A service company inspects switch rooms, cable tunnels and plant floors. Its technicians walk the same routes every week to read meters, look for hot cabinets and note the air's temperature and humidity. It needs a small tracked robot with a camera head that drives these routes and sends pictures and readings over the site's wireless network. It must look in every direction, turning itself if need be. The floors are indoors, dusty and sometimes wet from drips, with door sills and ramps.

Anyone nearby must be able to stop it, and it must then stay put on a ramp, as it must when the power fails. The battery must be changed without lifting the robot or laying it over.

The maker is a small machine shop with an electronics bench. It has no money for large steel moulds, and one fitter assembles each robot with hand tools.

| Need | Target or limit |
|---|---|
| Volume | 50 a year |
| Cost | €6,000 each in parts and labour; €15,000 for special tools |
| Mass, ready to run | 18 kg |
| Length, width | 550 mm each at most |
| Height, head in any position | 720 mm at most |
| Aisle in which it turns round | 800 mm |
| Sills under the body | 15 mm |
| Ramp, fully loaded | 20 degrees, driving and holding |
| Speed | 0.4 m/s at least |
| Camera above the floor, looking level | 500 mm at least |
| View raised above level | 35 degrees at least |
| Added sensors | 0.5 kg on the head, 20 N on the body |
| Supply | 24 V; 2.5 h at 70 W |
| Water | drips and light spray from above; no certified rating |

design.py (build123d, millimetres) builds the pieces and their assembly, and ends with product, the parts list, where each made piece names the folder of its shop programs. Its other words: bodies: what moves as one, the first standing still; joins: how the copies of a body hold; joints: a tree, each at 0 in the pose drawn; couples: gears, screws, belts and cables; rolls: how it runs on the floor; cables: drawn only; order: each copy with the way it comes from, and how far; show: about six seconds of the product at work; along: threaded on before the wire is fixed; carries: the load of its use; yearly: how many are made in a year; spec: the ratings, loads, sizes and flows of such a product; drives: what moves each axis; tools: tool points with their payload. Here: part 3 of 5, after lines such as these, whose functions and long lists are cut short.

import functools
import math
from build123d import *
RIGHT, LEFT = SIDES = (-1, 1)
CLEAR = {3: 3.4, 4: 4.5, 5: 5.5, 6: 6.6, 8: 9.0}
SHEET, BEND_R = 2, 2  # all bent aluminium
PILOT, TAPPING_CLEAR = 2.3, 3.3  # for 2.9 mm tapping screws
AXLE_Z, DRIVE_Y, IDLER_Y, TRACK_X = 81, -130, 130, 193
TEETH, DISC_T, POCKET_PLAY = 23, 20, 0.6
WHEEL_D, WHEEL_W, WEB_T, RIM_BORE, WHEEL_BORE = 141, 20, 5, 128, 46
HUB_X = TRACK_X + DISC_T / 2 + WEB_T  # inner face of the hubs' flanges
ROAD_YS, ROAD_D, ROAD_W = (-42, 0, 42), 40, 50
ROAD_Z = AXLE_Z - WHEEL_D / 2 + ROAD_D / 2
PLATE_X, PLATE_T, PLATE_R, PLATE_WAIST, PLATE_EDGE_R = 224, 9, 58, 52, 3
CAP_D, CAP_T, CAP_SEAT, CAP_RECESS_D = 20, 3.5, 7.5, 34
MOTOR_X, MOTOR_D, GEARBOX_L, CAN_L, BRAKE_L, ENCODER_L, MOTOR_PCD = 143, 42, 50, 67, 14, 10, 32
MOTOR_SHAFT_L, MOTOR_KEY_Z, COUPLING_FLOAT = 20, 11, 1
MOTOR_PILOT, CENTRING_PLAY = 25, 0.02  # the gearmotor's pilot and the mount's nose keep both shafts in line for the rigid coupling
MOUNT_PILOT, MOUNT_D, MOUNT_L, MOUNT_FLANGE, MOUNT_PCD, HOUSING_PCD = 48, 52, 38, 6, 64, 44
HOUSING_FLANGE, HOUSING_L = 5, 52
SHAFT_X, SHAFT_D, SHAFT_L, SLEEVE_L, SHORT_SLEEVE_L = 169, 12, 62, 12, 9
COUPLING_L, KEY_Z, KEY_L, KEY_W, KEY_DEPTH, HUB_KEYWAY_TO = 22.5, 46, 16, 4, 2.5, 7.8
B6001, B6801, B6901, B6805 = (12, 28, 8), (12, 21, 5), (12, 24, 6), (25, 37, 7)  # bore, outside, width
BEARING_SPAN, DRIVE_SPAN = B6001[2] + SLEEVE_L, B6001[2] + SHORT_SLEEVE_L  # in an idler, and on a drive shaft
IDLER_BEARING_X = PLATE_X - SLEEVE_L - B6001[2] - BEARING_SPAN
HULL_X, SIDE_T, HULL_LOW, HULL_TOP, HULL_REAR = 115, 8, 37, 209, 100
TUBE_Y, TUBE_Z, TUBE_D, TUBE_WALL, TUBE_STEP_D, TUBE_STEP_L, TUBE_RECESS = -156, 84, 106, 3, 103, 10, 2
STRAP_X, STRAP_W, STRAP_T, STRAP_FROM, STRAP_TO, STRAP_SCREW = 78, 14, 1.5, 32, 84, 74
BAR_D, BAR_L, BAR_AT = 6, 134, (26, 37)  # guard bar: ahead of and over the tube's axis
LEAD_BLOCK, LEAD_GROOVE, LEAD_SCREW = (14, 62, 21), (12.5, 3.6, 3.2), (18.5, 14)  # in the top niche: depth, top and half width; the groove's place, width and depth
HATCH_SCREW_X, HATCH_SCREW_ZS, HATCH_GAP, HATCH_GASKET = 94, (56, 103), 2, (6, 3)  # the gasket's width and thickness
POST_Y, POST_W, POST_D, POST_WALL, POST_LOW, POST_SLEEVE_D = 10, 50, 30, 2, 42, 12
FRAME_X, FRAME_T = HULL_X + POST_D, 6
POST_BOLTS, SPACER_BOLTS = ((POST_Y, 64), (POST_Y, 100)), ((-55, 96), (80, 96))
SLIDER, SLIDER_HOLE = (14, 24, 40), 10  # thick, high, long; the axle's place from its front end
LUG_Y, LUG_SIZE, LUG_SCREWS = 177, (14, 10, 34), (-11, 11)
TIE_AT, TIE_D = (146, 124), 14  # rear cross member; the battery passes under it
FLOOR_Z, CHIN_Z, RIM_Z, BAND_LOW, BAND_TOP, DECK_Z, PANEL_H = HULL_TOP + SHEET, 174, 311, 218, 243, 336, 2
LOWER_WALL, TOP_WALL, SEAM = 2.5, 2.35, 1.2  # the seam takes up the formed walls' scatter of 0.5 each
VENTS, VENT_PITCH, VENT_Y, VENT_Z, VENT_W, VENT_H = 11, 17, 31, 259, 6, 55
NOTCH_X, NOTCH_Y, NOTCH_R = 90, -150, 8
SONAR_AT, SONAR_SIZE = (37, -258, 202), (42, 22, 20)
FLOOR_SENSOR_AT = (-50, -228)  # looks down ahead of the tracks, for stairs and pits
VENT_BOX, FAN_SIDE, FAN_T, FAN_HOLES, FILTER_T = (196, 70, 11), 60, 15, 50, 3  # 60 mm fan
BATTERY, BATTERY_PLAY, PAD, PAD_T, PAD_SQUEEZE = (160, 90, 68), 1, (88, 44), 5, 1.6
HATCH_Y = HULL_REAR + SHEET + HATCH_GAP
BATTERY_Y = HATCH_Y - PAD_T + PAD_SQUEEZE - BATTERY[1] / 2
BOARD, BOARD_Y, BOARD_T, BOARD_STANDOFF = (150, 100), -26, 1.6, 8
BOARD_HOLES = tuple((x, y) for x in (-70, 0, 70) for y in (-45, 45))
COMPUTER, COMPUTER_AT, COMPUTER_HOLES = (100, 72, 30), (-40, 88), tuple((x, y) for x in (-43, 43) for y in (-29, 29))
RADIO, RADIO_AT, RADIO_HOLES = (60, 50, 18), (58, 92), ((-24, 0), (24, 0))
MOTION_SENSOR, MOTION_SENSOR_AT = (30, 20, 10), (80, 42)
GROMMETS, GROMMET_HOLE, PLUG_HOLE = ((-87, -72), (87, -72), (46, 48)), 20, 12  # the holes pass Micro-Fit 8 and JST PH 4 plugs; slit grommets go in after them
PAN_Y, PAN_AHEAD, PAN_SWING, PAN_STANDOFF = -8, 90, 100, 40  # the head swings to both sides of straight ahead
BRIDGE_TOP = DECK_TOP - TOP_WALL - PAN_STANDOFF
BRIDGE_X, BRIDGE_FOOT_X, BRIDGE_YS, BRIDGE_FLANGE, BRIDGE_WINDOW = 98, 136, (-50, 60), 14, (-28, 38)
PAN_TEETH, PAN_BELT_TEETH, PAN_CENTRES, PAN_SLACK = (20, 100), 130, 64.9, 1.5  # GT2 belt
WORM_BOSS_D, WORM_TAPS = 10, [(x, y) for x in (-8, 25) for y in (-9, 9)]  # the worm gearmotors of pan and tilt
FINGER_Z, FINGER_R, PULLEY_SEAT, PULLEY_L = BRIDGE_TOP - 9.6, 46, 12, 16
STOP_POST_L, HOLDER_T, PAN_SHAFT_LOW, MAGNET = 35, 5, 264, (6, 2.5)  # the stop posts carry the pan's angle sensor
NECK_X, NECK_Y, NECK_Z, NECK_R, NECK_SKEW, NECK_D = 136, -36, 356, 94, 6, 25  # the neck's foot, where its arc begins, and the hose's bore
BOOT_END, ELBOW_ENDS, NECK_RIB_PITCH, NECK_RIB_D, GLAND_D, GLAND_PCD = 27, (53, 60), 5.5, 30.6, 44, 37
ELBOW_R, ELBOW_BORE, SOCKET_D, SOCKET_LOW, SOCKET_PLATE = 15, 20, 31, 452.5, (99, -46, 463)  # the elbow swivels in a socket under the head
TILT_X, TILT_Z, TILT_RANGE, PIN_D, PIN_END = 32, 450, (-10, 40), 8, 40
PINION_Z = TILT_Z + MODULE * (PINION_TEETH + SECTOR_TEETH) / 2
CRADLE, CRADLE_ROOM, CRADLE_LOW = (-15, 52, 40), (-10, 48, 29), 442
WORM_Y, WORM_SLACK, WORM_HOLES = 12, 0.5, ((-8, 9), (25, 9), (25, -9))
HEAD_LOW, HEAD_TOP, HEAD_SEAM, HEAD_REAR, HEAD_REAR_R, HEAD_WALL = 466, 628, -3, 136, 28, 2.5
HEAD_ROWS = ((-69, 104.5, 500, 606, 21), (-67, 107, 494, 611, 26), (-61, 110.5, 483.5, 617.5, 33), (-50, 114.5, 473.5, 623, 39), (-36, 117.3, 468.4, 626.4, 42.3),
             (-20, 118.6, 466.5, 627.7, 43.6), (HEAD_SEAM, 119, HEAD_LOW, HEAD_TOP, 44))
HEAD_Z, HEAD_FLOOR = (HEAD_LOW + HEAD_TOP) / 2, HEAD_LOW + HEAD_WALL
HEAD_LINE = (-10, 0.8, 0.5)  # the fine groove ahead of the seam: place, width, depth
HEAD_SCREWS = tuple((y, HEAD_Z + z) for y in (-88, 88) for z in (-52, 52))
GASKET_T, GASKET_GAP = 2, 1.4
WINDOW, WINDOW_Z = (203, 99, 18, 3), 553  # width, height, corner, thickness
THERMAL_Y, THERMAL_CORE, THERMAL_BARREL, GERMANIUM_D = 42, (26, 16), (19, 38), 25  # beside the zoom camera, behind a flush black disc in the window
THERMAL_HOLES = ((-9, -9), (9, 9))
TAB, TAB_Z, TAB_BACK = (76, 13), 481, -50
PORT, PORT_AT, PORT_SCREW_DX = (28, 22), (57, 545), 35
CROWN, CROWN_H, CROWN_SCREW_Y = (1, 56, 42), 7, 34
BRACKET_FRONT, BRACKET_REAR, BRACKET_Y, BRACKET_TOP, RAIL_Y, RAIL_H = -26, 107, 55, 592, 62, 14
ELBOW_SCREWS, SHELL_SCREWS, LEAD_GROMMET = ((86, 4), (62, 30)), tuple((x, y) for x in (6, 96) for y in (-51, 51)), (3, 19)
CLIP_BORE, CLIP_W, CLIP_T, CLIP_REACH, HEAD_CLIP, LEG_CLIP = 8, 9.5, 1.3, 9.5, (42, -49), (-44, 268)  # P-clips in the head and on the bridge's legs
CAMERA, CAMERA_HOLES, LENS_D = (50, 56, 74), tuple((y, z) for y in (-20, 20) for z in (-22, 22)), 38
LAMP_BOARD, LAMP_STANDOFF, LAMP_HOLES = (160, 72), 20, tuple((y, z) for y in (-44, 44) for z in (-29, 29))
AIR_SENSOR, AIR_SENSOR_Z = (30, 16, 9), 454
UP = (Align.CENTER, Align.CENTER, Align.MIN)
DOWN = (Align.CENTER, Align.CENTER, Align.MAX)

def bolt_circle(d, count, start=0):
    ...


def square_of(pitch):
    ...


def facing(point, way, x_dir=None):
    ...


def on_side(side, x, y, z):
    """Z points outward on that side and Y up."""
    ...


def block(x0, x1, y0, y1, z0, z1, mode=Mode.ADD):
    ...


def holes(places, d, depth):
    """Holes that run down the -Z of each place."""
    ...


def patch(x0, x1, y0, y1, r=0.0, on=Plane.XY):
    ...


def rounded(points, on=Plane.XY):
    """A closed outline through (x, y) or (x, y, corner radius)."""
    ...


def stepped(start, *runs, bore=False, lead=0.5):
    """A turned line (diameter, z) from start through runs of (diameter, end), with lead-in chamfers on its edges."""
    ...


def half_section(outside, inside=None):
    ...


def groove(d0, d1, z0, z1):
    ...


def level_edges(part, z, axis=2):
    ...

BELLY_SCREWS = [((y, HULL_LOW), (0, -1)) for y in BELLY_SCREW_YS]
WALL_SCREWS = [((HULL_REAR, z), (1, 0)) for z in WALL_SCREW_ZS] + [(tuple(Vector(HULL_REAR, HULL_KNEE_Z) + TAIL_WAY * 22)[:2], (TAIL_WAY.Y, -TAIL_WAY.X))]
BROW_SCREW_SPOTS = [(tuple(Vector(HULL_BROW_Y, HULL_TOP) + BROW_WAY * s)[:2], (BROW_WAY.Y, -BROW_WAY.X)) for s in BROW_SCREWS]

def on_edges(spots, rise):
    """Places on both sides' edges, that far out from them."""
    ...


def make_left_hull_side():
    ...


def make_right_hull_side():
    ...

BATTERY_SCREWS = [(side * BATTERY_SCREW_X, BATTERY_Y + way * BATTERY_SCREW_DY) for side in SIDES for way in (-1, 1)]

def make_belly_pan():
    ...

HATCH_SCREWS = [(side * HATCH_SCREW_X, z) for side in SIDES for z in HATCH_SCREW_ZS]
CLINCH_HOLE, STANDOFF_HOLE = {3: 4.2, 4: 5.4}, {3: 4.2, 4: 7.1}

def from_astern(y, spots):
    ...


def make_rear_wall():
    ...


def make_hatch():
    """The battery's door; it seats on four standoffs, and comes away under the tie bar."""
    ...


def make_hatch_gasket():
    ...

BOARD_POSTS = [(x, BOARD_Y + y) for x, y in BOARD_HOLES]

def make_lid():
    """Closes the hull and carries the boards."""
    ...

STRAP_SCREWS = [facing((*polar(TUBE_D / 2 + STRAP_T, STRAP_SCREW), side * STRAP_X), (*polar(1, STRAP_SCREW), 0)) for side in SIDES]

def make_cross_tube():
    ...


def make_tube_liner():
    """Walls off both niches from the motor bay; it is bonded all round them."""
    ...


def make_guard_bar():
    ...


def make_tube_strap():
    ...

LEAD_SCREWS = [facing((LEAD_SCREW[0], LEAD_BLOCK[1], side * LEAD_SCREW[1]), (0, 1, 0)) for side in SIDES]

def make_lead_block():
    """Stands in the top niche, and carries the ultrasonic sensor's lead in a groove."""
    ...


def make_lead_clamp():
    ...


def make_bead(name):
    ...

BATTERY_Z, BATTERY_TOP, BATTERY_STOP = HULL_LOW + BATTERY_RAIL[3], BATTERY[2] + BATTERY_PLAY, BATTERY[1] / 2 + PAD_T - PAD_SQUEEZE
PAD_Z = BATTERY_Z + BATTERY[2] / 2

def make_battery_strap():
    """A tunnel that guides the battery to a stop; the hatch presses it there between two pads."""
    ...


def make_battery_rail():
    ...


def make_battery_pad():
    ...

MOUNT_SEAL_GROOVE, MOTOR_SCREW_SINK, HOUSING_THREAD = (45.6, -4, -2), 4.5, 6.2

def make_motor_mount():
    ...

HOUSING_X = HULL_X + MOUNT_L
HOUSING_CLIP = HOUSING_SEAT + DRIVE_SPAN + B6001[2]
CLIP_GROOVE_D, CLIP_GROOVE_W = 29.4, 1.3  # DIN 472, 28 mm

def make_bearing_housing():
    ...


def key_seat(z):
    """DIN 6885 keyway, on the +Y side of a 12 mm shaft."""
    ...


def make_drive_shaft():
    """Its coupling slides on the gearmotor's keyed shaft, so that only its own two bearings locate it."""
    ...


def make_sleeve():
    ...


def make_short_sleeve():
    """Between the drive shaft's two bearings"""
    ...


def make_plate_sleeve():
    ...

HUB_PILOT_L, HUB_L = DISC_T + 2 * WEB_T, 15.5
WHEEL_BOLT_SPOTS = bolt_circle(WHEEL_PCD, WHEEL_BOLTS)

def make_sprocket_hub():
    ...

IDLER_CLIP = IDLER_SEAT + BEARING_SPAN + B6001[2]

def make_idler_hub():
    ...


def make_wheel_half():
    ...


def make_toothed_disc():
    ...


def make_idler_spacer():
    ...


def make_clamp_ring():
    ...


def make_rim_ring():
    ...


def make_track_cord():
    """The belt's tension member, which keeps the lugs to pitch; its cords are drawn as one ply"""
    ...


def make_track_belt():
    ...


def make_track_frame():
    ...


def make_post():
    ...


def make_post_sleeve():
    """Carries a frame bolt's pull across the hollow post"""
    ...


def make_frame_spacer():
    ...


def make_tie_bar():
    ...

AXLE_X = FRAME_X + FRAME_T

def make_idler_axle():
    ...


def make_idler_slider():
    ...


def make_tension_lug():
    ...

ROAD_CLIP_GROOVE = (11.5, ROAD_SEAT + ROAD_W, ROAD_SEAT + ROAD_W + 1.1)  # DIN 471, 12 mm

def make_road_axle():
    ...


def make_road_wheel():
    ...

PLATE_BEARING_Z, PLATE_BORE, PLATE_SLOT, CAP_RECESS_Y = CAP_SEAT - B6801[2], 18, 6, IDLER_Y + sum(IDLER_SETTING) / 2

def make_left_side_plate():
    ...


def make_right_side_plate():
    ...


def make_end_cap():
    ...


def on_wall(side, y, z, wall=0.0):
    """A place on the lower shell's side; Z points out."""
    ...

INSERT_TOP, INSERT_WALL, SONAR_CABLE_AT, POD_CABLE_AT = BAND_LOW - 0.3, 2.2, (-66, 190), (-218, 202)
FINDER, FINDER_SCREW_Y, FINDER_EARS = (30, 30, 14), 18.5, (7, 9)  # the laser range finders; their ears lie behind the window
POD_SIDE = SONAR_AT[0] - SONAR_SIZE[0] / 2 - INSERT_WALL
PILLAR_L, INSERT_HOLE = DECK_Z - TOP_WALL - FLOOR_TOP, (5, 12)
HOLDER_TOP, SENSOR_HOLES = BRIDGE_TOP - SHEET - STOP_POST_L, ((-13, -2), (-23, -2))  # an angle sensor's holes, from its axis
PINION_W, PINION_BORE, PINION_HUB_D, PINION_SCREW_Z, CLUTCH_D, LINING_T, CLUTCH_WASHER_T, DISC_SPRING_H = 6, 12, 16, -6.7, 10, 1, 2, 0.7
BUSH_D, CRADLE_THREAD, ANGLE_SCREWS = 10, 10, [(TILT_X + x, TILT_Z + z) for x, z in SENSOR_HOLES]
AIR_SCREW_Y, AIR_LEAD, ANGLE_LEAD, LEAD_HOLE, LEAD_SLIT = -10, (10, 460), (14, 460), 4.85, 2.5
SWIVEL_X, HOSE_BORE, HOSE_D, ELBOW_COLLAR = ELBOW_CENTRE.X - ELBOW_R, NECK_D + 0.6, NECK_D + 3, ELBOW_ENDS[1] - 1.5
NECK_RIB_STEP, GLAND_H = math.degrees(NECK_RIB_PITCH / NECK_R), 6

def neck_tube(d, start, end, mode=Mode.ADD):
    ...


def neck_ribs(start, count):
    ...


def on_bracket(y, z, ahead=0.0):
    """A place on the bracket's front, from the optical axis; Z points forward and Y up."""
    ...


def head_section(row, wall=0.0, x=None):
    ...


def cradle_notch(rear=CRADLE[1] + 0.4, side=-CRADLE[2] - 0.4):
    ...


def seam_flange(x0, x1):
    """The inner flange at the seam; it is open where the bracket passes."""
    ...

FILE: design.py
def screw_bosses(x0, x1):
    for y, z in HEAD_SCREWS:
        with Locations(facing((x0, y, z), (1, 0, 0))):
            Cylinder(6, x1 - x0, align=UP)


def boss_ribs(x0, x1):
    for y, z in HEAD_SCREWS:
        block(x0, x1, y, math.copysign(114.5, y), z - 1.2, z + 1.2)
        block(x0, x1, y - 1.2, y + 1.2, z, HEAD_Z + math.copysign(77.5, z - HEAD_Z))


@functools.cache
def head_front_form(grow=0.0):
    with BuildPart() as form:
        loft([head_section(row, -grow, row[0] - grow) for row in HEAD_ROWS])
    return form.part


def window_outline(grow, x):
    w, h, r, _ = WINDOW
    return patch(-w / 2 - grow, w / 2 + grow, WINDOW_Z - h / 2 - grow, WINDOW_Z + h / 2 + grow, r + grow, Plane.YZ.offset(x))


def tab_outline(grow, x):
    return patch(-TAB[0] / 2 - grow, TAB[0] / 2 + grow, TAB_Z - TAB[1] / 2 - grow, TAB_Z + TAB[1] / 2 + grow, 2 + grow, Plane.YZ.offset(x))


def make_head_front():
    face, ledge = HEAD_ROWS[0][0], HEAD_ROWS[0][0] + WINDOW[3] + HEAD_WALL
    with BuildPart() as room:
        loft([head_section(HEAD_ROWS[1], 2, ledge), head_section(HEAD_ROWS[2], 2, HEAD_ROWS[2][0] + 2.5), head_section(HEAD_ROWS[3], 2.4, HEAD_ROWS[3][0] + 1.2),
              *[head_section(row, HEAD_WALL - 0.1) for row in HEAD_ROWS[4:-1]], head_section(HEAD_ROWS[-1], HEAD_WALL - 0.1, HEAD_SEAM + 1)])
        extrude(tab_outline(2.5, TAB_BACK + 2.5), -30, mode=Mode.SUBTRACT)
    with BuildPart() as line:
        block(HEAD_LINE[0], HEAD_LINE[0] + HEAD_LINE[1], -200, 200, 400, 700)
        extrude(head_section(HEAD_ROWS[-1], HEAD_LINE[2], HEAD_LINE[0]), HEAD_LINE[1], mode=Mode.SUBTRACT)
    with BuildPart() as shell:
        add(head_front_form())
        add(line.part, mode=Mode.SUBTRACT)
        add(room.part, mode=Mode.SUBTRACT)
        add(seam_flange(HEAD_SEAM - GASKET_GAP - 2.5, HEAD_SEAM - GASKET_GAP))
        screw_bosses(HEAD_SEAM - 16, HEAD_SEAM)
        boss_ribs(HEAD_SEAM - 16, HEAD_SEAM - GASKET_GAP - 0.5)
        with Locations(*[facing((HEAD_SEAM, y, z), (1, 0, 0)) for y, z in HEAD_SCREWS]):  # spigots that locate the halves
            Cone(4.3, 3.9, 2, align=UP)
        holes([facing((HEAD_SEAM + 2, y, z), (1, 0, 0)) for y, z in HEAD_SCREWS], *INSERT_HOLE)
        extrude(window_outline(0.5, face + WINDOW[3]), -5, mode=Mode.SUBTRACT)
        extrude(window_outline(-6, face), 8, mode=Mode.SUBTRACT)
        extrude(tab_outline(0.25, TAB_BACK), -30, mode=Mode.SUBTRACT)
        extrude(cradle_notch(), 8, mode=Mode.SUBTRACT)
        block(BRACKET_FRONT - 1, HEAD_SEAM, -BRACKET_Y - 1, BRACKET_Y + 1, HEAD_FLOOR - 0.2, HEAD_FLOOR + 4, Mode.SUBTRACT)
    return shell.part


HEAD_SIDE, HEAD_SCREW_SEAT, BREATHER = HEAD_ROWS[-1][1], HEAD_SEAM + 6, (12, 2.5)
CROWN_SCREWS = [((CROWN[0] + CROWN[1]) / 2, way * CROWN_SCREW_Y) for way in (-1, 1)]
SIDE_INSERTS = [facing((TILT_X + x, HEAD_SIDE, HEAD_Z + z), (0, 1, 0)) for x, z in square_of(40)]  # for added sensors, on the side without a camera


def on_port(x=0.0, deep=0.0):
    """A place on the head's side at the port; Z points out."""
    return facing((PORT_AT[0] + x, deep - HEAD_SIDE, PORT_AT[1]), (0, -1, 0), (1, 0, 0))


def make_head_rear():
    with BuildPart() as form:
        extrude(head_section(HEAD_ROWS[-1]), HEAD_REAR - HEAD_SEAM)
        fillet(level_edges(form.part, HEAD_REAR, 0), HEAD_REAR_R)
        chamfer(level_edges(form.part, HEAD_SEAM, 0), 0.8)
    with BuildPart() as room:
        extrude(head_section(HEAD_ROWS[-1], HEAD_WALL), HEAD_REAR - HEAD_WALL - HEAD_SEAM)
        fillet(level_edges(room.part, HEAD_REAR - HEAD_WALL, 0), HEAD_REAR_R - HEAD_WALL)
    with BuildPart() as shell:
        add(form.part)
        add(room.part, mode=Mode.SUBTRACT)
        add(seam_flange(HEAD_SEAM, HEAD_SEAM + 2.5))
        screw_bosses(HEAD_SEAM, HEAD_REAR - 1.5)
        boss_ribs(HEAD_SEAM, HEAD_SEAM + 20)
        with Locations(*[place * Pos(0, 0, -1) for place in SIDE_INSERTS]):
            Cylinder(5, 11, align=DOWN)
        holes(SIDE_INSERTS, INSERT_HOLE[0], 9)
        holes([facing((HEAD_REAR, y, z), (1, 0, 0)) for y, z in HEAD_SCREWS], 8, HEAD_REAR - HEAD_SCREW_SEAT)
        holes([facing((HEAD_SCREW_SEAT, y, z), (1, 0, 0)) for y, z in HEAD_SCREWS], CLEAR[4], 6)
        holes([facing((HEAD_SEAM, y, z), (-1, 0, 0)) for y, z in HEAD_SCREWS], 9, 2.2)
        extrude(cradle_notch(*SOCKET_PLATE[:2]), 8, mode=Mode.SUBTRACT)
        holes([(*p, HEAD_FLOOR) for p in SHELL_SCREWS], CLEAR[4], HEAD_WALL)
        holes([(*p, HEAD_TOP) for p in CROWN_SCREWS], CLEAR[3], HEAD_WALL)
        with Locations((CROWN_SCREWS[0][0], 0, HEAD_TOP)):  # breather under the crown plate
            Cylinder(BREATHER[0] / 2 + 2, BREATHER[1], align=UP)
        holes([(CROWN_SCREWS[0][0], 0, HEAD_TOP + BREATHER[1])], BREATHER[0], BREATHER[1] + HEAD_WALL)
        extrude(patch(-PORT[0] / 2 - 0.25, PORT[0] / 2 + 0.25, -PORT[1] / 2 - 0.25, PORT[1] / 2 + 0.25, 1.2, Plane(on_port())), -HEAD_WALL, mode=Mode.SUBTRACT)
        holes([on_port(way * PORT_SCREW_DX) for way in (-1, 1)], 2.5, HEAD_WALL)
    return shell.part


def make_head_gasket():
    _, half, low, top, r = HEAD_ROWS[-1]
    with BuildPart() as gasket:
        extrude(patch(3.5 - half, half - 3.5, low + 3.5 - HEAD_Z, top - 3.5 - HEAD_Z, r - 3.5), GASKET_T)
        extrude(patch(8.5 - half, half - 8.5, low + 8.5 - HEAD_Z, top - 8.5 - HEAD_Z, r - 8.5), GASKET_T, mode=Mode.SUBTRACT)
        block(-RAIL_Y - 3, RAIL_Y + 3, -100, 0, 0, GASKET_T, Mode.SUBTRACT)
    return gasket.part


def make_window():
    w, h, r, t = WINDOW
    with BuildPart() as window:
        extrude(patch(-w / 2, w / 2, -h / 2, h / 2, r), t)
        holes([(THERMAL_Y, 0, t)], GERMANIUM_D + 0.3, t)
    return window.part


LENS_RING_T = 6


def make_lens_ring():
    """Squeezed between window and lens, it keeps the lamps' light out of the camera"""
    with BuildPart() as lens_ring:
        Cylinder(LENS_D / 2 + 5, LENS_RING_T, align=UP)
        holes([(0, 0, LENS_RING_T)], LENS_D - 6, LENS_RING_T)
    return lens_ring.part


def make_chin_tab():
    with BuildPart() as tab:
        extrude(tab_outline(0, TAB_BACK), -30)
        add(head_front_form(0.8), mode=Mode.INTERSECT)
    return tab.part


SIDE_CAMERA, PORT_DEPTH = (21, 21, 22), 6


def make_side_port():
    """Bezel and socket of the side camera."""
    w, h = PORT
    with BuildPart() as port:
        extrude(patch(-w / 2, w / 2, -h / 2, h / 2, 1), -HEAD_WALL)
        extrude(patch(-PORT_SCREW_DX - 5, PORT_SCREW_DX + 5, -h / 2 - 3, h / 2 + 3, 4, Plane.XY.offset(-HEAD_WALL)), -5)
        extrude(patch(-13, 13, -13, 13, 2, Plane.XY.offset(-HEAD_WALL)), -14)
        loft([patch(1.5 - w / 2, w / 2 - 1.5, 1.5 - h / 2, h / 2 - 1.5, 1), patch(-8, 8, -7.5, 7.5, 1, Plane.XY.offset(-PORT_DEPTH))], mode=Mode.SUBTRACT)
        side = SIDE_CAMERA[0] / 2 + 0.1
        block(-side, side, -side, side, -30, -PORT_DEPTH, Mode.SUBTRACT)
        holes([(way * PORT_SCREW_DX, 0, 0) for way in (-1, 1)], 1.8, 10)
    return port.part


def make_crown_plate():
    """Rain cover of the head's breather; the warm air leaves by a slit at its rear."""
    front, rear, half = CROWN
    with BuildPart() as crown:
        extrude(patch(front, rear, -half, half, 4), CROWN_H)
        fillet(level_edges(crown.part, CROWN_H), 2)
        extrude(patch(front + 4, rear - 4, 14 - half, half - 14, 3), CROWN_H - 2.5, mode=Mode.SUBTRACT)
        block(rear - 5, rear, -20, 20, 0, 1.5, Mode.SUBTRACT)
        extrude(patch(front + 6, rear - 6, 6 - half, half - 6, 2, Plane.XY.offset(CROWN_H)), -0.6, mode=Mode.SUBTRACT)
        holes([facing((*p, 0), (0, 0, -1)) for p in CROWN_SCREWS], 4, 5.2)
    return crown.part


# ---------------------------------------------------------------- circuit boards

def make_drive_board():
    with BuildPart() as board:
        extrude(patch(-BOARD[0] / 2, BOARD[0] / 2, -BOARD[1] / 2, BOARD[1] / 2, 3), BOARD_T)
        holes([(*p, BOARD_T) for p in BOARD_HOLES], 3.2, BOARD_T)
    return board.part


def make_lamp_board():
    with BuildPart() as board:
        extrude(patch(-LAMP_BOARD[0] / 2, LAMP_BOARD[0] / 2, -LAMP_BOARD[1] / 2, LAMP_BOARD[1] / 2, 8), BOARD_T)
        holes([(0, 0, BOARD_T)], LENS_D + 3, BOARD_T)
        holes([(-THERMAL_Y, 0, BOARD_T)], THERMAL_BARREL[0] + 2, BOARD_T)
        holes([(*p, BOARD_T) for p in LAMP_HOLES], 3.2, BOARD_T)
    return board.part


# ---------------------------------------------------------------- standard parts

CAP_HEADS = {3: (5.5, 2.5), 4: (7, 3), 5: (8.5, 4), 6: (10, 5), 8: (13, 6)}  # ISO 4762: head, key
BUTTON_HEADS = {3: (5.7, 1.65, 2), 4: (7.6, 2.2, 2.5)}  # ISO 7380: head, height, key
SUNK_HEADS = {3: (6.72, 1.86, 2), 4: (9, 2.48, 2.5), 5: (11.2, 3.1, 3)}  # ISO 10642: head, height, key
PAN_HEADS = {2.2: (4.2, 1.8), 2.9: (5.5, 2.4), 3.5: (6.6, 2.9)}


def hexagon(across_flats, z0, z1, mode=Mode.ADD):
    with BuildSketch(Plane.XY.offset(z0)) as outline:
        RegularPolygon(across_flats / 2, 6, major_radius=False)
    extrude(outline.sketch, z1 - z0, mode=mode)


def shank(size, length):
    return [(0.78 * size, -length), (size, 0.11 * size - length)]


def screw(line, key):
    top = line[-1][1]
    with BuildPart() as body:
        revolve(half_section(line), Axis.Z)
        hexagon(key, top - 0.55 * key, top, Mode.SUBTRACT)
    return body.part


def ring(bore, outside, z0, z1):
    with BuildPart() as body:
        revolve(patch(bore / 2, outside / 2, z0, z1, on=Plane.XZ), Axis.Z)
    return body.part


def make_cap_screw(size, length):
    head, key = CAP_HEADS[size]
    return screw(shank(size, length) + [(size, 0), (head, 0), (head, 0.9 * size), (0.9 * head, size)], key)


def make_button_screw(size, length):
    head, height, key = BUTTON_HEADS[size]
    return screw(shank(size, length) + [(size, 0), (head, 0), (head, 0.15 * height), (0.8 * head, 0.62 * height), (1.25 * key, height)], key)


def make_sunk_screw(size, length):
    head, height, key = SUNK_HEADS[size]
    return screw(shank(size, length) + [(size, -height), (head, 0)], key)


def make_set_screw(size, length):
    return screw(shank(size, length) + [(size, 0)], size / 2)


def make_tapping_screw(d, length):
    head, height = PAN_HEADS[d]
    with BuildPart() as body:
        revolve(half_section([(0.2 * d, -length), (d, 0.8 * d - length), (d, 0), (head, 0), (head, 0.58 * height), (0.66 * head, height)]), Axis.Z)
        with Locations((0, 0, height), Pos(0, 0, height) * Rot(0, 0, 90)):
            Box(head / 2, d / 5, height / 2, align=DOWN, mode=Mode.SUBTRACT)
    return body.part


def make_nut(size, across_flats, height):
    with BuildPart() as nut:
        hexagon(across_flats, 0, height)
        holes([(0, 0, height)], size, height)
    return nut.part


def make_washer(bore, outside, thickness):
    return ring(bore, outside, 0, thickness)


def make_insert(size, length):
    return ring(size, size + 1, -length, 0)


def make_clinch_standoff(size, length):
    return ring(size, STANDOFF_HOLE[size], 0, length)


def make_clinch_nut():
    with BuildPart() as nut:
        revolve(half_section([(CLINCH_HOLE[4], -0.9), (CLINCH_HOLE[4], 0), (7.9, 0), (7.9, 2)], [(4, -0.9), (4, 2)]), Axis.Z)
    return nut.part


def make_deck_standoff():
    with BuildPart() as standoff:
        hexagon(7, 0, PAN_STANDOFF)
        holes([(0, 0, PAN_STANDOFF), facing((0, 0, 0), (0, 0, -1))], 4, 10)
    return standoff.part


def make_stop_post():
    with BuildPart() as post:
        hexagon(7, 0, STOP_POST_L)
        Cylinder(2, 8, align=DOWN)
        holes([(0, 0, STOP_POST_L)], 4, 10)
    return post.part


def race_d(bearing):
    return bearing[0] + 0.32 * (bearing[1] - bearing[0])


def make_inner_ring(bearing):
    return ring(bearing[0], race_d(bearing), 0, bearing[2])


def make_outer_ring(bearing):
    with BuildPart() as outer:
        revolve(half_section(stepped(0, bearing[1:], lead=0.3), [(race_d(bearing) + 0.5, z) for z in (0, bearing[2])]), Axis.Z)
    return outer.part


def make_circlip(bore, outside, thickness):
    with BuildPart() as clip:
        revolve(patch(bore / 2, outside / 2, 0, thickness, on=Plane.XZ), Axis.Z, 330)
    return clip.part


def make_shaft_seal():
    with BuildPart() as seal:
        revolve(half_section([(29.4, 0), (30, 0.6), (30, 7)], [(26, 0), (26, 5), (20, 5), (20, 1), (17, 1), (16, 2), (18, 4), (18, 7)]), Axis.Z)
    return seal.part


def make_v_ring():
    with BuildPart() as seal:
        revolve(rounded([(13.6, 3), (17, 0), (18, 0), (15.6, 3), (18, 3.4), (17, 6), (13.6, 6)], Plane.XZ), Axis.Z)
    return seal.part


def make_o_ring(bore, cord):
    with BuildPart() as seal:
        Torus((bore + cord) / 2, cord / 2)
    return seal.part


def make_key():
    with BuildPart() as key:
        with BuildSketch():
            SlotOverall(KEY_L, KEY_W)
        extrude(amount=KEY_W)
    return key.part


def make_disc_spring():
    """DIN 2093 C 20, as fitted: 1.15 high when free."""
    cone = DISC_SPRING_H - 0.5
    with BuildPart() as spring:
        revolve(rounded([(5.1, cone), (10, 0), (10, 0.5), (5.1, DISC_SPRING_H)], Plane.XZ), Axis.Z)
    return spring.part


def make_tilt_bush():
    with BuildPart() as bush:
        revolve(half_section([(15, -1), (15, 0), (BUSH_D, 0), (BUSH_D, 9)], [(PIN_D + 0.06, -1), (PIN_D + 0.06, 9)]), Axis.Z)
    return bush.part


def make_cable_bush(length):
    return ring(3.2, 5, 0, length)


def make_cable_clip():
    """The screw's hole is on Z, and the cables run along X."""
    with BuildPart() as clip:
        with BuildSketch(Plane.YZ):
            with Locations((CLIP_REACH, CLIP_BORE / 2 + CLIP_T)):
                Circle(CLIP_BORE / 2 + CLIP_T)
            add(patch(-4.5, CLIP_REACH, 0, 2 * CLIP_T))
            with Locations((CLIP_REACH, CLIP_BORE / 2 + CLIP_T)):
                Circle(CLIP_BORE / 2, mode=Mode.SUBTRACT)
        extrude(amount=CLIP_W / 2, both=True)
        holes([(0, 0, 2 * CLIP_T)], CLEAR[3], 2 * CLIP_T)
    return clip.part


def make_magnet():
    with BuildPart() as magnet:
        Cylinder(MAGNET[0] / 2, MAGNET[1], align=UP)
    return magnet.part


def make_grommet(hole, bore):
    """Slit to its bore, so that it goes round a cable that is already in the hole; the slit isn't drawn"""
    with BuildPart() as grommet:
        revolve(half_section(stepped(-2, (hole + 1.6, 0), (hole, SHEET), (hole + 4, SHEET + 2)), [(bore, -2), (bore, SHEET + 2)]), Axis.Z)
    return grommet.part


# ---------------------------------------------------------------- bought units; a motor's face is z = 0

SHAFT_INSIDE, WORM_FLAT = 8, 2.5  # a motor's shaft behind its face, and the worm gearmotors' flat from their axis
MOTOR_TAPS, MOTOR_L = bolt_circle(MOTOR_PCD, 4, 45), GEARBOX_L + CAN_L + BRAKE_L + ENCODER_L


def make_drive_motor_shaft():
    with BuildPart() as shaft:
        revolve(half_section(stepped(-SHAFT_INSIDE, (SHAFT_D - 0.03, MOTOR_SHAFT_L), lead=0.4)), Axis.Z)
        key_seat(MOTOR_KEY_Z)
    return shaft.part


def make_worm_shaft():
    with BuildPart() as shaft:
        revolve(half_section(stepped(-SHAFT_INSIDE, (6, 14), lead=0.4)), Axis.Z)
        block(WORM_FLAT, 6, -6, 6, 3, 14, Mode.SUBTRACT)
    return shaft.part


def shaft_bore(d):
    holes([(0, 0, 5)], d + 0.06, SHAFT_INSIDE + 5.05)


def make_drive_motor():
    with BuildPart() as motor:
        revolve(half_section(stepped(-MOTOR_L, (38, ENCODER_L - MOTOR_L), (40, -GEARBOX_L - CAN_L), (MOTOR_D - 0.2, -GEARBOX_L), (MOTOR_D, 0), (MOTOR_PILOT - CENTRING_PLAY, 2.5))), Axis.Z)
        shaft_bore(SHAFT_D)
        holes([(*p, 0) for p in MOTOR_TAPS], 4, 8)
    return motor.part


def make_worm_motor():
    with BuildPart() as motor:
        extrude(patch(-14.5, 31.5, -16, 16, 3), -25)
        with Locations(facing((31.5, 0, -12.5), (1, 0, 0))):
            Cylinder(12.2, 31, align=UP)
        Cylinder(WORM_BOSS_D / 2, 0.8, align=UP)
        shaft_bore(6)
        holes([(*p, 0) for p in WORM_TAPS], 3, 5)
    return motor.part


GT2_PITCH, GT2_LAND, GT2_BACK, GT2_DEPTH, GT2_W = 2, 0.25, 0.38, 0.7, 6
PULLEY_FACE, PULLEY_SCREW_Z, PULLEY_HUBS = 7, 12.5, (16, 25)


def gt2_radius(teeth):
    return teeth * GT2_PITCH / (2 * math.pi)


def make_pulley(teeth, bore, hub, set_screw):
    r = gt2_radius(teeth) - GT2_LAND
    with BuildPart() as pulley:
        with BuildSketch():
            Circle(r)
            with PolarLocations(r, teeth):
                Rectangle(2 * GT2_DEPTH + 0.1, 1.25, mode=Mode.SUBTRACT)
        extrude(amount=PULLEY_FACE + 1)
        with Locations((0, 0, 0), (0, 0, PULLEY_FACE + 1)):
            Cylinder(r + 1.9, 1, align=UP)
        with Locations((0, 0, PULLEY_FACE + 2)):
            Cylinder(hub / 2, PULLEY_L - PULLEY_FACE - 2, align=UP)
        holes([(0, 0, PULLEY_L)], bore, PULLEY_L)
        holes([facing((hub / 2, 0, PULLEY_SCREW_Z), (1, 0, 0))], set_screw, hub / 2)
    return pulley.part


def make_pan_belt():
    """About the pan axis; the motor's pulley lies toward -X."""
    small, large = map(gt2_radius, PAN_TEETH)
    wrap = math.acos((large - small) / PAN_CENTRES)
    run = PAN_CENTRES * math.sin(wrap)

    def spot(s, out):
        hand, s = (1, s) if s <= PAN_BELT_TEETH * GT2_PITCH / 2 else (-1, PAN_BELT_TEETH * GT2_PITCH - s)
        straight = min(max(s - small * wrap, 0), run)
        turn = min(s / small, wrap) + max(s - small * wrap - run, 0) / large
        r, x = (small + out, -PAN_CENTRES + straight * math.sin(wrap)) if straight < run else (large + out, 0)
        return x - r * math.cos(turn), hand * (r * math.sin(turn) + straight * math.cos(wrap) * (straight < run))

    tooth = ((-0.6, -GT2_LAND), (-0.35, -GT2_LAND - GT2_DEPTH), (0.35, -GT2_LAND - GT2_DEPTH), (0.6, -GT2_LAND))
    ends = [spot(s, GT2_BACK) for s in (small * wrap, small * wrap + run)]
    back = [(x, -y) for x, y in ends]
    with BuildPart() as belt:
        with BuildSketch():
            with BuildLine():
                Line(*ends)
                ThreePointArc(ends[1], (large + GT2_BACK, 0), back[1])
                Line(*back)
                ThreePointArc(back[0], spot(0, GT2_BACK), ends[0])
            make_face()
            add(rounded([spot(k * GT2_PITCH + along, out) for k in range(PAN_BELT_TEETH) for along, out in tooth]), mode=Mode.SUBTRACT)
        extrude(amount=GT2_W / 2, both=True)
    return belt.part


def make_battery():
    with BuildPart() as battery:
        Box(*BATTERY, align=UP)
        fillet(battery.edges(), 4)
    return battery.part


def make_computer():
    long, wide, high = COMPUTER
    with BuildPart() as computer:
        extrude(patch(-long / 2, long / 2, -wide / 2, wide / 2, 3), high)
        with Locations(*[(0, y, high) for y in range(-28, 29, 7)]):
            Box(long, 4.5, 8, align=DOWN, mode=Mode.SUBTRACT)
        holes([facing((*p, 0), (0, 0, -1)) for p in COMPUTER_HOLES], 3, 6)
    return computer.part


def make_radio():
    with BuildPart() as radio:
        Box(*RADIO, align=UP)
        fillet(radio.edges().filter_by(Axis.Z), 3)
        holes([facing((*p, 0), (0, 0, -1)) for p in RADIO_HOLES], 3, 6)
    return radio.part


def make_fan():
    with BuildPart() as fan:
        extrude(patch(-FAN_SIDE / 2, FAN_SIDE / 2, -FAN_SIDE / 2, FAN_SIDE / 2, 5), FAN_T)
        groove(26, FAN_SIDE - 3, 0, FAN_T)
        with Locations(*[Rot(0, 0, 360 * k / 7) * Pos(20.5, 0, FAN_T / 2) * Rot(40, 0, 0) for k in range(7)]):
            Box(17, 12, 1)
        holes([(*p, FAN_T) for p in square_of(FAN_HOLES)], 4.3, FAN_T)
    return fan.part


PANEL_DEPTHS = {"stop": 28, "switch": 34, "charge": 14, "sonar": 26}


def make_stop_button():
    with BuildPart() as button:
        revolve(half_section(stepped(-PANEL_DEPTHS["stop"], (14, -10), (16, 0), (20, 5), (14, 13), (30, 23))), Axis.Z)
        with Locations((0, 0, 23)):
            Cone(15, 10, 4, align=UP)
    return button.part


def make_rear_sonar():
    with BuildPart() as sonar:
        revolve(half_section(stepped(-PANEL_DEPTHS["sonar"], (20, -14), (22, 0), (26, 3))), Axis.Z)
        holes([(0, 0, 3)], 16, 0.5)
    return sonar.part


def make_main_switch():
    with BuildPart() as switch:
        revolve(half_section(stepped(-PANEL_DEPTHS["switch"], (20, -14), (22, 0), (25, 2), (16, 3.5))), Axis.Z)
    return switch.part


def make_charge_socket():
    with BuildPart() as socket:
        revolve(half_section(stepped(-PANEL_DEPTHS["charge"], (13, -9), (16, 0), (19, 1.5), (16, 7))), Axis.Z)
        holes([(0, 0, 7)], 12.5, 9)
        with Locations(*[(*p, -2) for p in bolt_circle(6, 3)]):
            Cylinder(0.75, 7, align=UP)
    return socket.part


def make_motion_sensor():
    with BuildPart() as sensor:
        Box(*MOTION_SENSOR, align=UP)
        fillet(sensor.edges().filter_by(Axis.Z), 2)
    return sensor.part


def make_range_finder():
    """Its window is z = 0."""
    w, h, deep = FINDER
    with BuildPart() as finder:
        extrude(patch(-w / 2, w / 2, -h / 2, h / 2, 3), -deep)
        extrude(patch(-FINDER_SCREW_Y - 3.5, FINDER_SCREW_Y + 3.5, -4, 4, 2, Plane.XY.offset(-FINDER_EARS[0])), FINDER_EARS[0] - FINDER_EARS[1])
        holes([(way * FINDER_SCREW_Y, 0, 0) for way in (-1, 1)], TAPPING_CLEAR, deep)
        holes([(0, y, 0) for y in (-6, 6)], 9, 0.8)
    return finder.part


def make_sonar():
    w, h, deep = SONAR_SIZE
    with BuildPart() as sonar:
        extrude(patch(-w / 2, w / 2, -h / 2, h / 2, 2), -deep)
        holes([facing((0, -h / 2, -deep / 2), (0, -1, 0))], 3, 5)
        holes([(x, 0, 0) for x in (-SONAR_EYE_X, SONAR_EYE_X)], SONAR_EYE_D, 4)
    return sonar.part


SONAR_EYE_X, SONAR_EYE_D = 9, 10


def make_sonar_eye():
    with BuildPart() as eye:
        Cylinder(SONAR_EYE_D / 2, 4.5, align=UP)
        chamfer(level_edges(eye.part, 4.5), 0.5)
    return eye.part


LENS_L = 38


def make_camera():
    w, h, deep = CAMERA
    with BuildPart() as camera:
        extrude(patch(-w / 2, w / 2, -h / 2, h / 2, 3), -deep)
        Cylinder(LENS_D / 2, LENS_L, align=UP)
        holes([(0, 0, LENS_L)], LENS_D - 6, 2)
        holes([(*p, 0) for p in CAMERA_HOLES], 3, 5)
    return camera.part


def make_thermal_camera():
    """Its back is z = 0, and its socket stands out there."""
    side, deep = THERMAL_CORE
    with BuildPart() as camera:
        extrude(patch(-side / 2, side / 2, -side / 2, side / 2, 2), deep)
        Cylinder(THERMAL_BARREL[0] / 2, THERMAL_BARREL[1], align=UP)
        Cylinder(PLUG_HOLE / 2 - 0.2, 4, align=DOWN)
        holes([(0, 0, THERMAL_BARREL[1])], THERMAL_BARREL[0] - 5, 1)
        holes([facing((-y, z, 0), (0, 0, -1)) for y, z in THERMAL_HOLES], 3, 5)
    return camera.part

def make_germanium_disc():
    with BuildPart() as germanium:
        Cylinder(GERMANIUM_D / 2, WINDOW[3], align=UP)
    return germanium.part


def make_side_camera():
    with BuildPart() as camera:
        Box(*SIDE_CAMERA, align=DOWN)
        Cylinder(6.5, 3, align=UP)
        holes([(0, 0, 3)], 9, 0.6)
    return camera.part


ANTENNA = (36, 46, 1.5)


def make_antenna():
    with BuildPart() as antenna:
        Box(*ANTENNA, align=UP)
    return antenna.part


ANGLE_SENSOR_T, AIR_SCREW_SINK = 4, 3


def make_angle_sensor():
    """About the axis that it reads."""
    with BuildPart() as sensor:
        extrude(patch(-27, 8, -7, 12, 2), ANGLE_SENSOR_T)
        holes([(*p, ANGLE_SENSOR_T) for p in SENSOR_HOLES], CLEAR[3], ANGLE_SENSOR_T)
    return sensor.part


def make_air_sensor():
    w, h, deep = AIR_SENSOR
    with BuildPart() as sensor:
        extrude(patch(-w / 2, w / 2, -h / 2, h / 2, 1.5), deep)
        holes([(-AIR_SCREW_Y, 0, deep)], CLEAR[3], deep)
        holes([(-AIR_SCREW_Y, 0, deep)], 6, AIR_SCREW_SINK)
    return sensor.part


def make_neck_boot():
    """The lower part of the stretch hose; the part that moves most is drawn among the cables"""
    foot = DECK_Z + 1.5
    with BuildPart() as boot:
        neck_tube(HOSE_D, 0, BOOT_END)
        with Locations((0, 0, foot)):
            Cylinder(HOSE_D / 2, NECK_Z - foot, align=UP)
            Cylinder(NECK_D / 2 + 2.6, GLAND_H - 1.5, align=UP)
        with Locations(*[(0, 0, NECK_Z - NECK_RIB_PITCH * (k + 0.5)) for k in range(2)]):
            Cylinder(NECK_RIB_D / 2, 0.6 * NECK_RIB_PITCH)
        neck_ribs(0, int(BOOT_END / NECK_RIB_STEP))
        neck_tube(HOSE_BORE, 0, BOOT_END + 1, Mode.SUBTRACT)
        holes([(0, 0, NECK_Z)], HOSE_BORE, NECK_Z - foot)
    return boot.part


def make_neck_cuff():
    """The hose's upper end."""
    with BuildPart() as cuff:
        neck_tube(HOSE_D, ELBOW_ENDS[0], ELBOW_COLLAR)
        neck_ribs(ELBOW_ENDS[0], 2)
        neck_tube(HOSE_BORE, ELBOW_ENDS[0] - 1, ELBOW_COLLAR + 1, Mode.SUBTRACT)
    return cuff.part


# ---------------------------------------------------------------- assembly; of copies in pairs, the right one comes first

FLIP = Rot(180, 0, 0)
MAST = Pos(0, PAN_Y, 0)
TUBE = on_side(RIGHT, 0, TUBE_Y, TUBE_Z)
TILT = MAST * facing((TILT_X, 0, TILT_Z), (0, -1, 0), (1, 0, 0))
PAN_WORM = MAST * facing((-PAN_CENTRES, 0, BRIDGE_TOP), (0, 0, -1), (0, -1, 0))
PAN_PULLEY, MOTOR_PULLEY = MAST * Pos(0, 0, FINGER_Z) * FLIP, MAST * Pos(-PAN_CENTRES, 0, FINGER_Z - PULLEY_FACE - 2)
WORM = MAST * facing((TILT_X, WORM_Y, PINION_Z), (0, -1, 0), (1, 0, 0))
PINION = TILT * Pos(0, PINION_Z - TILT_Z, 0) * Rot(0, 0, 90)
SONAR = facing(SONAR_AT, (0, -1, 0), (1, 0, 0))
AIR = MAST * facing((CRADLE[0], 0, AIR_SENSOR_Z), (-1, 0, 0), (0, -1, 0))
VENT_WALLS = [on_wall(side, VENT_Y, VENT_Z, LOWER_WALL) for side in SIDES]
FAN = VENT_WALLS[1] * Pos(0, 0, -VENT_BOX[2]) * FLIP
LAMP = MAST * on_bracket(0, 0, LAMP_STANDOFF - SHEET)
BELLY_Z, BOARD_Z, BRIDGE_LOW = HULL_LOW - SHEET, HULL_TOP + BOARD_STANDOFF, BRIDGE_TOP - SHEET
WEB_X, SLIDER_X, WASHER_T = TRACK_X - DISC_T / 2 - WEB_T, FRAME_X - SLIDER[0] / 2, 1.6
CLIP_POSTS = [MAST * facing((side * (BRIDGE_X - SHEET), *LEG_CLIP), (side, 0, 0), (0, 0, -side)) for side in SIDES]
CLIPS = [post * Pos(0, 0, BOARD_STANDOFF) for post in CLIP_POSTS] + [MAST * Pos(*HEAD_CLIP, HEAD_FLOOR + LAMP_STANDOFF)]
FLOOR_SENSOR = facing((*FLOOR_SENSOR_AT, INSERT_TOP), (0, 0, -1), (1, 0, 0))
SMALL_GROMMETS = [facing((SONAR_CABLE_AT[0], NOTCH_Y - 0.5 - SHEET, SONAR_CABLE_AT[1]), (0, 1, 0)), facing((POD_SIDE + 0.1 + SHEET, *POD_CABLE_AT), (-1, 0, 0)),
                  MAST * Pos(*LEAD_GROMMET, HEAD_FLOOR)]
ROAD_BEARING_XS = (TRACK_X - ROAD_W / 2, TRACK_X + ROAD_W / 2 - B6901[2])


def flat_on(x, y=0.0, z=0.0):
    """X runs along the robot and Y up, on either side."""
    return facing((x, y, z), (1, 0, 0), (0, 1, 0))


def both_sides(x, *spots):
    return [on_side(side, x, y, z) for side in SIDES for y, z in spots]


def drives(*xs):
    return [on_side(side, x, DRIVE_Y, AXLE_Z) for side in SIDES for x in xs]


def idlers(*xs):
    return [on_side(side, x, IDLER_Y, AXLE_Z) for side in SIDES for x in xs]


def roads(*xs):
    return [on_side(side, x, y, ROAD_Z) for side in SIDES for y in ROAD_YS for x in xs]


def spread(places, spots):
    return [place * Pos(*spot) for place in places for spot in spots]


def in_key_seat(z):
    return facing((0, SHAFT_D / 2 - KEY_DEPTH, z), (0, 1, 0), (0, 0, 1))


def from_above(z, spots, frame=Pos()):
    return [frame * Pos(x, y, z) for x, y in spots]


def from_below(z, spots, frame=Pos()):
    return [place * FLIP for place in from_above(z, spots, frame)]


def each(piece, places):
    return [place * piece for place in places]


if __name__ == "__main__":
    assembly = Compound(children=[
        on_side(RIGHT, HULL_X - SIDE_T, 0, 0) * make_right_hull_side(),  # Right hull side-1
        on_side(LEFT, HULL_X - SIDE_T, 0, 0) * make_left_hull_side(),  # Left hull side-1
        TUBE * make_cross_tube(),  # Cross tube-1
        TUBE * make_tube_liner(),  # Tube liner-1
        TUBE * Pos(*BAR_AT) * make_guard_bar(),  # Guard bar-1
        *each(make_tube_strap(), [TUBE * Pos(0, 0, side * STRAP_X) for side in SIDES]),  # Tube strap
        *each(make_tapping_screw(2.9, 13), [TUBE * place for place in STRAP_SCREWS]),  # Strap screw
        TUBE * make_lead_block(),  # Lead block-1
        TUBE * facing((0, LEAD_BLOCK[1], 0), (0, 1, 0), (1, 0, 0)) * make_lead_clamp(),  # Lead clamp-1
        *each(make_tapping_screw(2.2, 7), spread([TUBE * place for place in LEAD_SCREWS], [(0, 0, STRAP_T)])),  # Lead clamp screw
        Pos(0, 0, BELLY_Z) * make_belly_pan(),  # Belly pan-1
        *each(make_button_screw(4, 10), on_edges(BELLY_SCREWS, SHEET)),  # Belly screw
        Pos() * make_rear_wall(),  # Rear wall-1
        *each(make_button_screw(4, 10), on_edges(WALL_SCREWS, SHEET)),  # Wall screw
        *each(make_clinch_standoff(4, SHEET + HATCH_GAP), from_astern(HULL_REAR, HATCH_SCREWS)),  # Hatch standoff
        Pos() * make_hatch(),  # Hatch-1
        facing((0, HATCH_Y, 0), (0, -1, 0), (1, 0, 0)) * make_hatch_gasket(),  # Hatch gasket-1
        *each(make_button_screw(4, 8), from_astern(HATCH_Y + SHEET, HATCH_SCREWS)),  # Hatch screw
        Pos() * make_lid(),  # Lid-1
        *each(make_button_screw(4, 10), on_edges(BROW_SCREW_SPOTS, SHEET)),  # Lid screw
        Pos() * make_bead("Belly bead"),  # Belly bead-1
        Pos() * make_bead("Brow bead"),  # Brow bead-1
        Pos() * make_bead("Heel bead"),  # Heel bead-1
        Pos() * make_bead("Tail bead"),  # Tail bead-1
        *each(make_battery_rail(), [Pos(0, BATTERY_Y, HULL_LOW) * Rot(0, 0, turn) for turn in (180, 0)]),  # Battery rail
        *each(make_battery_pad(), [place for y in (BATTERY_Y - BATTERY_STOP, HATCH_Y - PAD_T) for place in from_astern(y, [(0, PAD_Z)])]),  # Battery pad
        Pos(0, BATTERY_Y, BATTERY_Z) * make_battery(),  # Battery-1
        Pos(0, BATTERY_Y, BATTERY_Z) * make_battery_strap(),  # Battery strap-1
        *each(make_clinch_nut(), from_above(BATTERY_Z + SHEET, BATTERY_SCREWS)),  # Strap nut
        *each(make_button_screw(4, 16), from_below(BELLY_Z, BATTERY_SCREWS)),  # Battery screw

        *each(make_motor_mount(), drives(HULL_X)),  # Motor mount
        *each(make_o_ring(45, 1.5), drives(HULL_X + sum(MOUNT_SEAL_GROOVE[1:]) / 2)),  # Mount seal
        *each(make_cap_screw(4, 12), spread(drives(HULL_X + MOUNT_FLANGE), bolt_circle(MOUNT_PCD, 4))),  # Mount screw
        *each(make_drive_motor(), drives(MOTOR_X)),  # Drive motor
        *each(make_drive_motor_shaft(), [place * Rot(0, 0, -90) for place in drives(MOTOR_X)]),  # Drive motor shaft
        *each(make_cap_screw(4, 12), spread(drives(HOUSING_X - MOTOR_SCREW_SINK), MOTOR_TAPS)),  # Motor screw
        *each(make_drive_shaft(), drives(SHAFT_X)),  # Drive shaft
        *each(make_bearing_housing(), drives(HOUSING_X)),  # Bearing housing
        *each(make_cap_screw(4, 10), spread(drives(HOUSING_X + HOUSING_FLANGE), bolt_circle(HOUSING_PCD, 4))),  # Housing screw
        *each(make_inner_ring(B6001), drives(SHAFT_X, SHAFT_X + DRIVE_SPAN) + idlers(IDLER_BEARING_X, IDLER_BEARING_X + BEARING_SPAN)),  # Wheel bearing inner ring
        *each(make_outer_ring(B6001), drives(SHAFT_X, SHAFT_X + DRIVE_SPAN) + idlers(IDLER_BEARING_X, IDLER_BEARING_X + BEARING_SPAN)),  # Wheel bearing outer ring
        *each(make_short_sleeve(), drives(SHAFT_X + B6001[2])),  # Short sleeve
        *each(make_sleeve(), drives(SHAFT_X + DRIVE_SPAN + B6001[2]) + spread(idlers(IDLER_BEARING_X), [(0, 0, B6001[2] + k * BEARING_SPAN) for k in (0, 1)])),  # Sleeve
        *each(make_circlip(25, CLIP_GROOVE_D, 1.2), drives(HOUSING_X + HOUSING_CLIP) + idlers(HUB_X + IDLER_CLIP)),  # Bore circlip
        *each(make_shaft_seal(), drives(HOUSING_X + HOUSING_L - 7)),  # Shaft seal
        *each(make_key(), [place * in_key_seat(KEY_Z) for place in drives(SHAFT_X)] + [place * Rot(0, 0, -90) * in_key_seat(MOTOR_KEY_Z) for place in drives(MOTOR_X)]),  # Key
        *each(make_sprocket_hub(), [place * Rot(0, 0, 90) for place in drives(HUB_X)]),  # Sprocket hub
        *each(make_idler_hub(), idlers(HUB_X)),  # Idler hub
        *each(make_wheel_half(), [place * half for place in drives(TRACK_X) + idlers(TRACK_X) for half in (Pos(0, 0, DISC_T / 2), FLIP * Pos(0, 0, DISC_T / 2))]),  # Wheel half
        *each(make_toothed_disc(), [flat_on(side * TRACK_X, DRIVE_Y, AXLE_Z) for side in SIDES]),  # Toothed disc
        *each(make_idler_spacer(), idlers(TRACK_X)),  # Idler spacer
        *each(make_clamp_ring(), drives(WEB_X - SHEET) + idlers(WEB_X - SHEET)),  # Clamp ring
        *each(make_cap_screw(5, 40), [place * FLIP for place in spread(drives(WEB_X - SHEET) + idlers(WEB_X - SHEET), WHEEL_BOLT_SPOTS)]),  # Wheel bolt
        *each(make_rim_ring(), drives(TRACK_X - DISC_T / 2 - WHEEL_W)),  # Rim ring
        *each(make_track_belt(), [flat_on(side * TRACK_X, (DRIVE_Y + IDLER_Y) / 2, AXLE_Z) * Rot(90 - 90 * side, 0, 0) for side in SIDES]),  # Track belt
        *each(make_track_cord(), [flat_on(side * TRACK_X, (DRIVE_Y + IDLER_Y) / 2, AXLE_Z) for side in SIDES]),  # Track cord
        *each(make_plate_sleeve(), drives(HUB_X + HUB_L)),  # Plate sleeve
        on_side(RIGHT, PLATE_X, 0, AXLE_Z) * make_right_side_plate(),  # Right side plate-1
        on_side(LEFT, PLATE_X, 0, AXLE_Z) * make_left_side_plate(),  # Left side plate-1
        *each(make_inner_ring(B6801), drives(PLATE_X + PLATE_BEARING_Z)),  # Plate bearing inner ring
        *each(make_outer_ring(B6801), drives(PLATE_X + PLATE_BEARING_Z)),  # Plate bearing outer ring
        *each(make_end_cap(), drives(PLATE_X + CAP_SEAT) + idlers(PLATE_X + PLATE_T)),  # End cap
        *each(make_sunk_screw(5, 12), drives(PLATE_X + CAP_SEAT + CAP_T)),  # Front cap screw
        *each(make_sunk_screw(5, 20), idlers(PLATE_X + PLATE_T + CAP_T)),  # Rear cap screw

        *each(make_track_frame(), [flat_on(x) for x in (-AXLE_X, FRAME_X)]),  # Track frame
        *each(make_post(), [facing((side * (HULL_X + POST_D / 2), POST_Y, POST_LOW), (0, 0, 1), (side, 0, 0)) for side in SIDES]),  # Post
        *each(make_post_sleeve(), both_sides(HULL_X + POST_WALL, *POST_BOLTS)),  # Post sleeve
        *each(make_frame_spacer(), both_sides(HULL_X, *SPACER_BOLTS)),  # Frame spacer
        *each(make_washer(6.4, 12, WASHER_T), both_sides(AXLE_X, *POST_BOLTS, *SPACER_BOLTS)),  # Frame washer
        *each(make_cap_screw(6, 45), both_sides(AXLE_X + WASHER_T, *POST_BOLTS, *SPACER_BOLTS)),  # Frame bolt
        flat_on(0, *TIE_AT) * make_tie_bar(),  # Tie bar-1
        *each(make_cap_screw(6, 16), both_sides(AXLE_X, TIE_AT)),  # Tie bolt
        *each(make_idler_axle(), idlers(AXLE_X)),  # Idler axle
        *each(make_idler_slider(), [Pos(side * SLIDER_X, IDLER_Y, AXLE_Z) for side in SIDES]),  # Idler slider
        *each(make_washer(8.4, 16, WASHER_T), idlers(FRAME_X - SLIDER[0] - WASHER_T)),  # Idler washer
        *each(make_cap_screw(8, 30), [place * FLIP for place in idlers(FRAME_X - SLIDER[0] - WASHER_T)]),  # Idler bolt
        *each(make_tension_lug(), [Pos(side * SLIDER_X, LUG_Y, AXLE_Z) for side in SIDES]),  # Tension lug
        *each(make_cap_screw(5, 16), both_sides(AXLE_X, *[(LUG_Y, AXLE_Z + z) for z in LUG_SCREWS])),  # Lug screw
        *each(make_cap_screw(6, 35), [facing((side * SLIDER_X, LUG_Y + LUG_SIZE[1] / 2, AXLE_Z), (0, 1, 0)) for side in SIDES]),  # Tension screw
        *each(make_road_axle(), roads(AXLE_X)),  # Road axle
        *each(make_cap_screw(8, 20), [place * FLIP for place in roads(FRAME_X)]),  # Road axle bolt
        *each(make_road_wheel(), roads(TRACK_X)),  # Road wheel
        *each(make_inner_ring(B6901), roads(*ROAD_BEARING_XS)),  # Road bearing inner ring
        *each(make_outer_ring(B6901), roads(*ROAD_BEARING_XS)),  # Road bearing outer ring
        *each(make_circlip(ROAD_CLIP_GROOVE[0], 15.4, 1), roads(AXLE_X + ROAD_CLIP_GROOVE[1])),  # Road circlip

        *each(make_clinch_standoff(3, BOARD_STANDOFF), from_above(HULL_TOP, BOARD_POSTS) + CLIP_POSTS),  # Board standoff
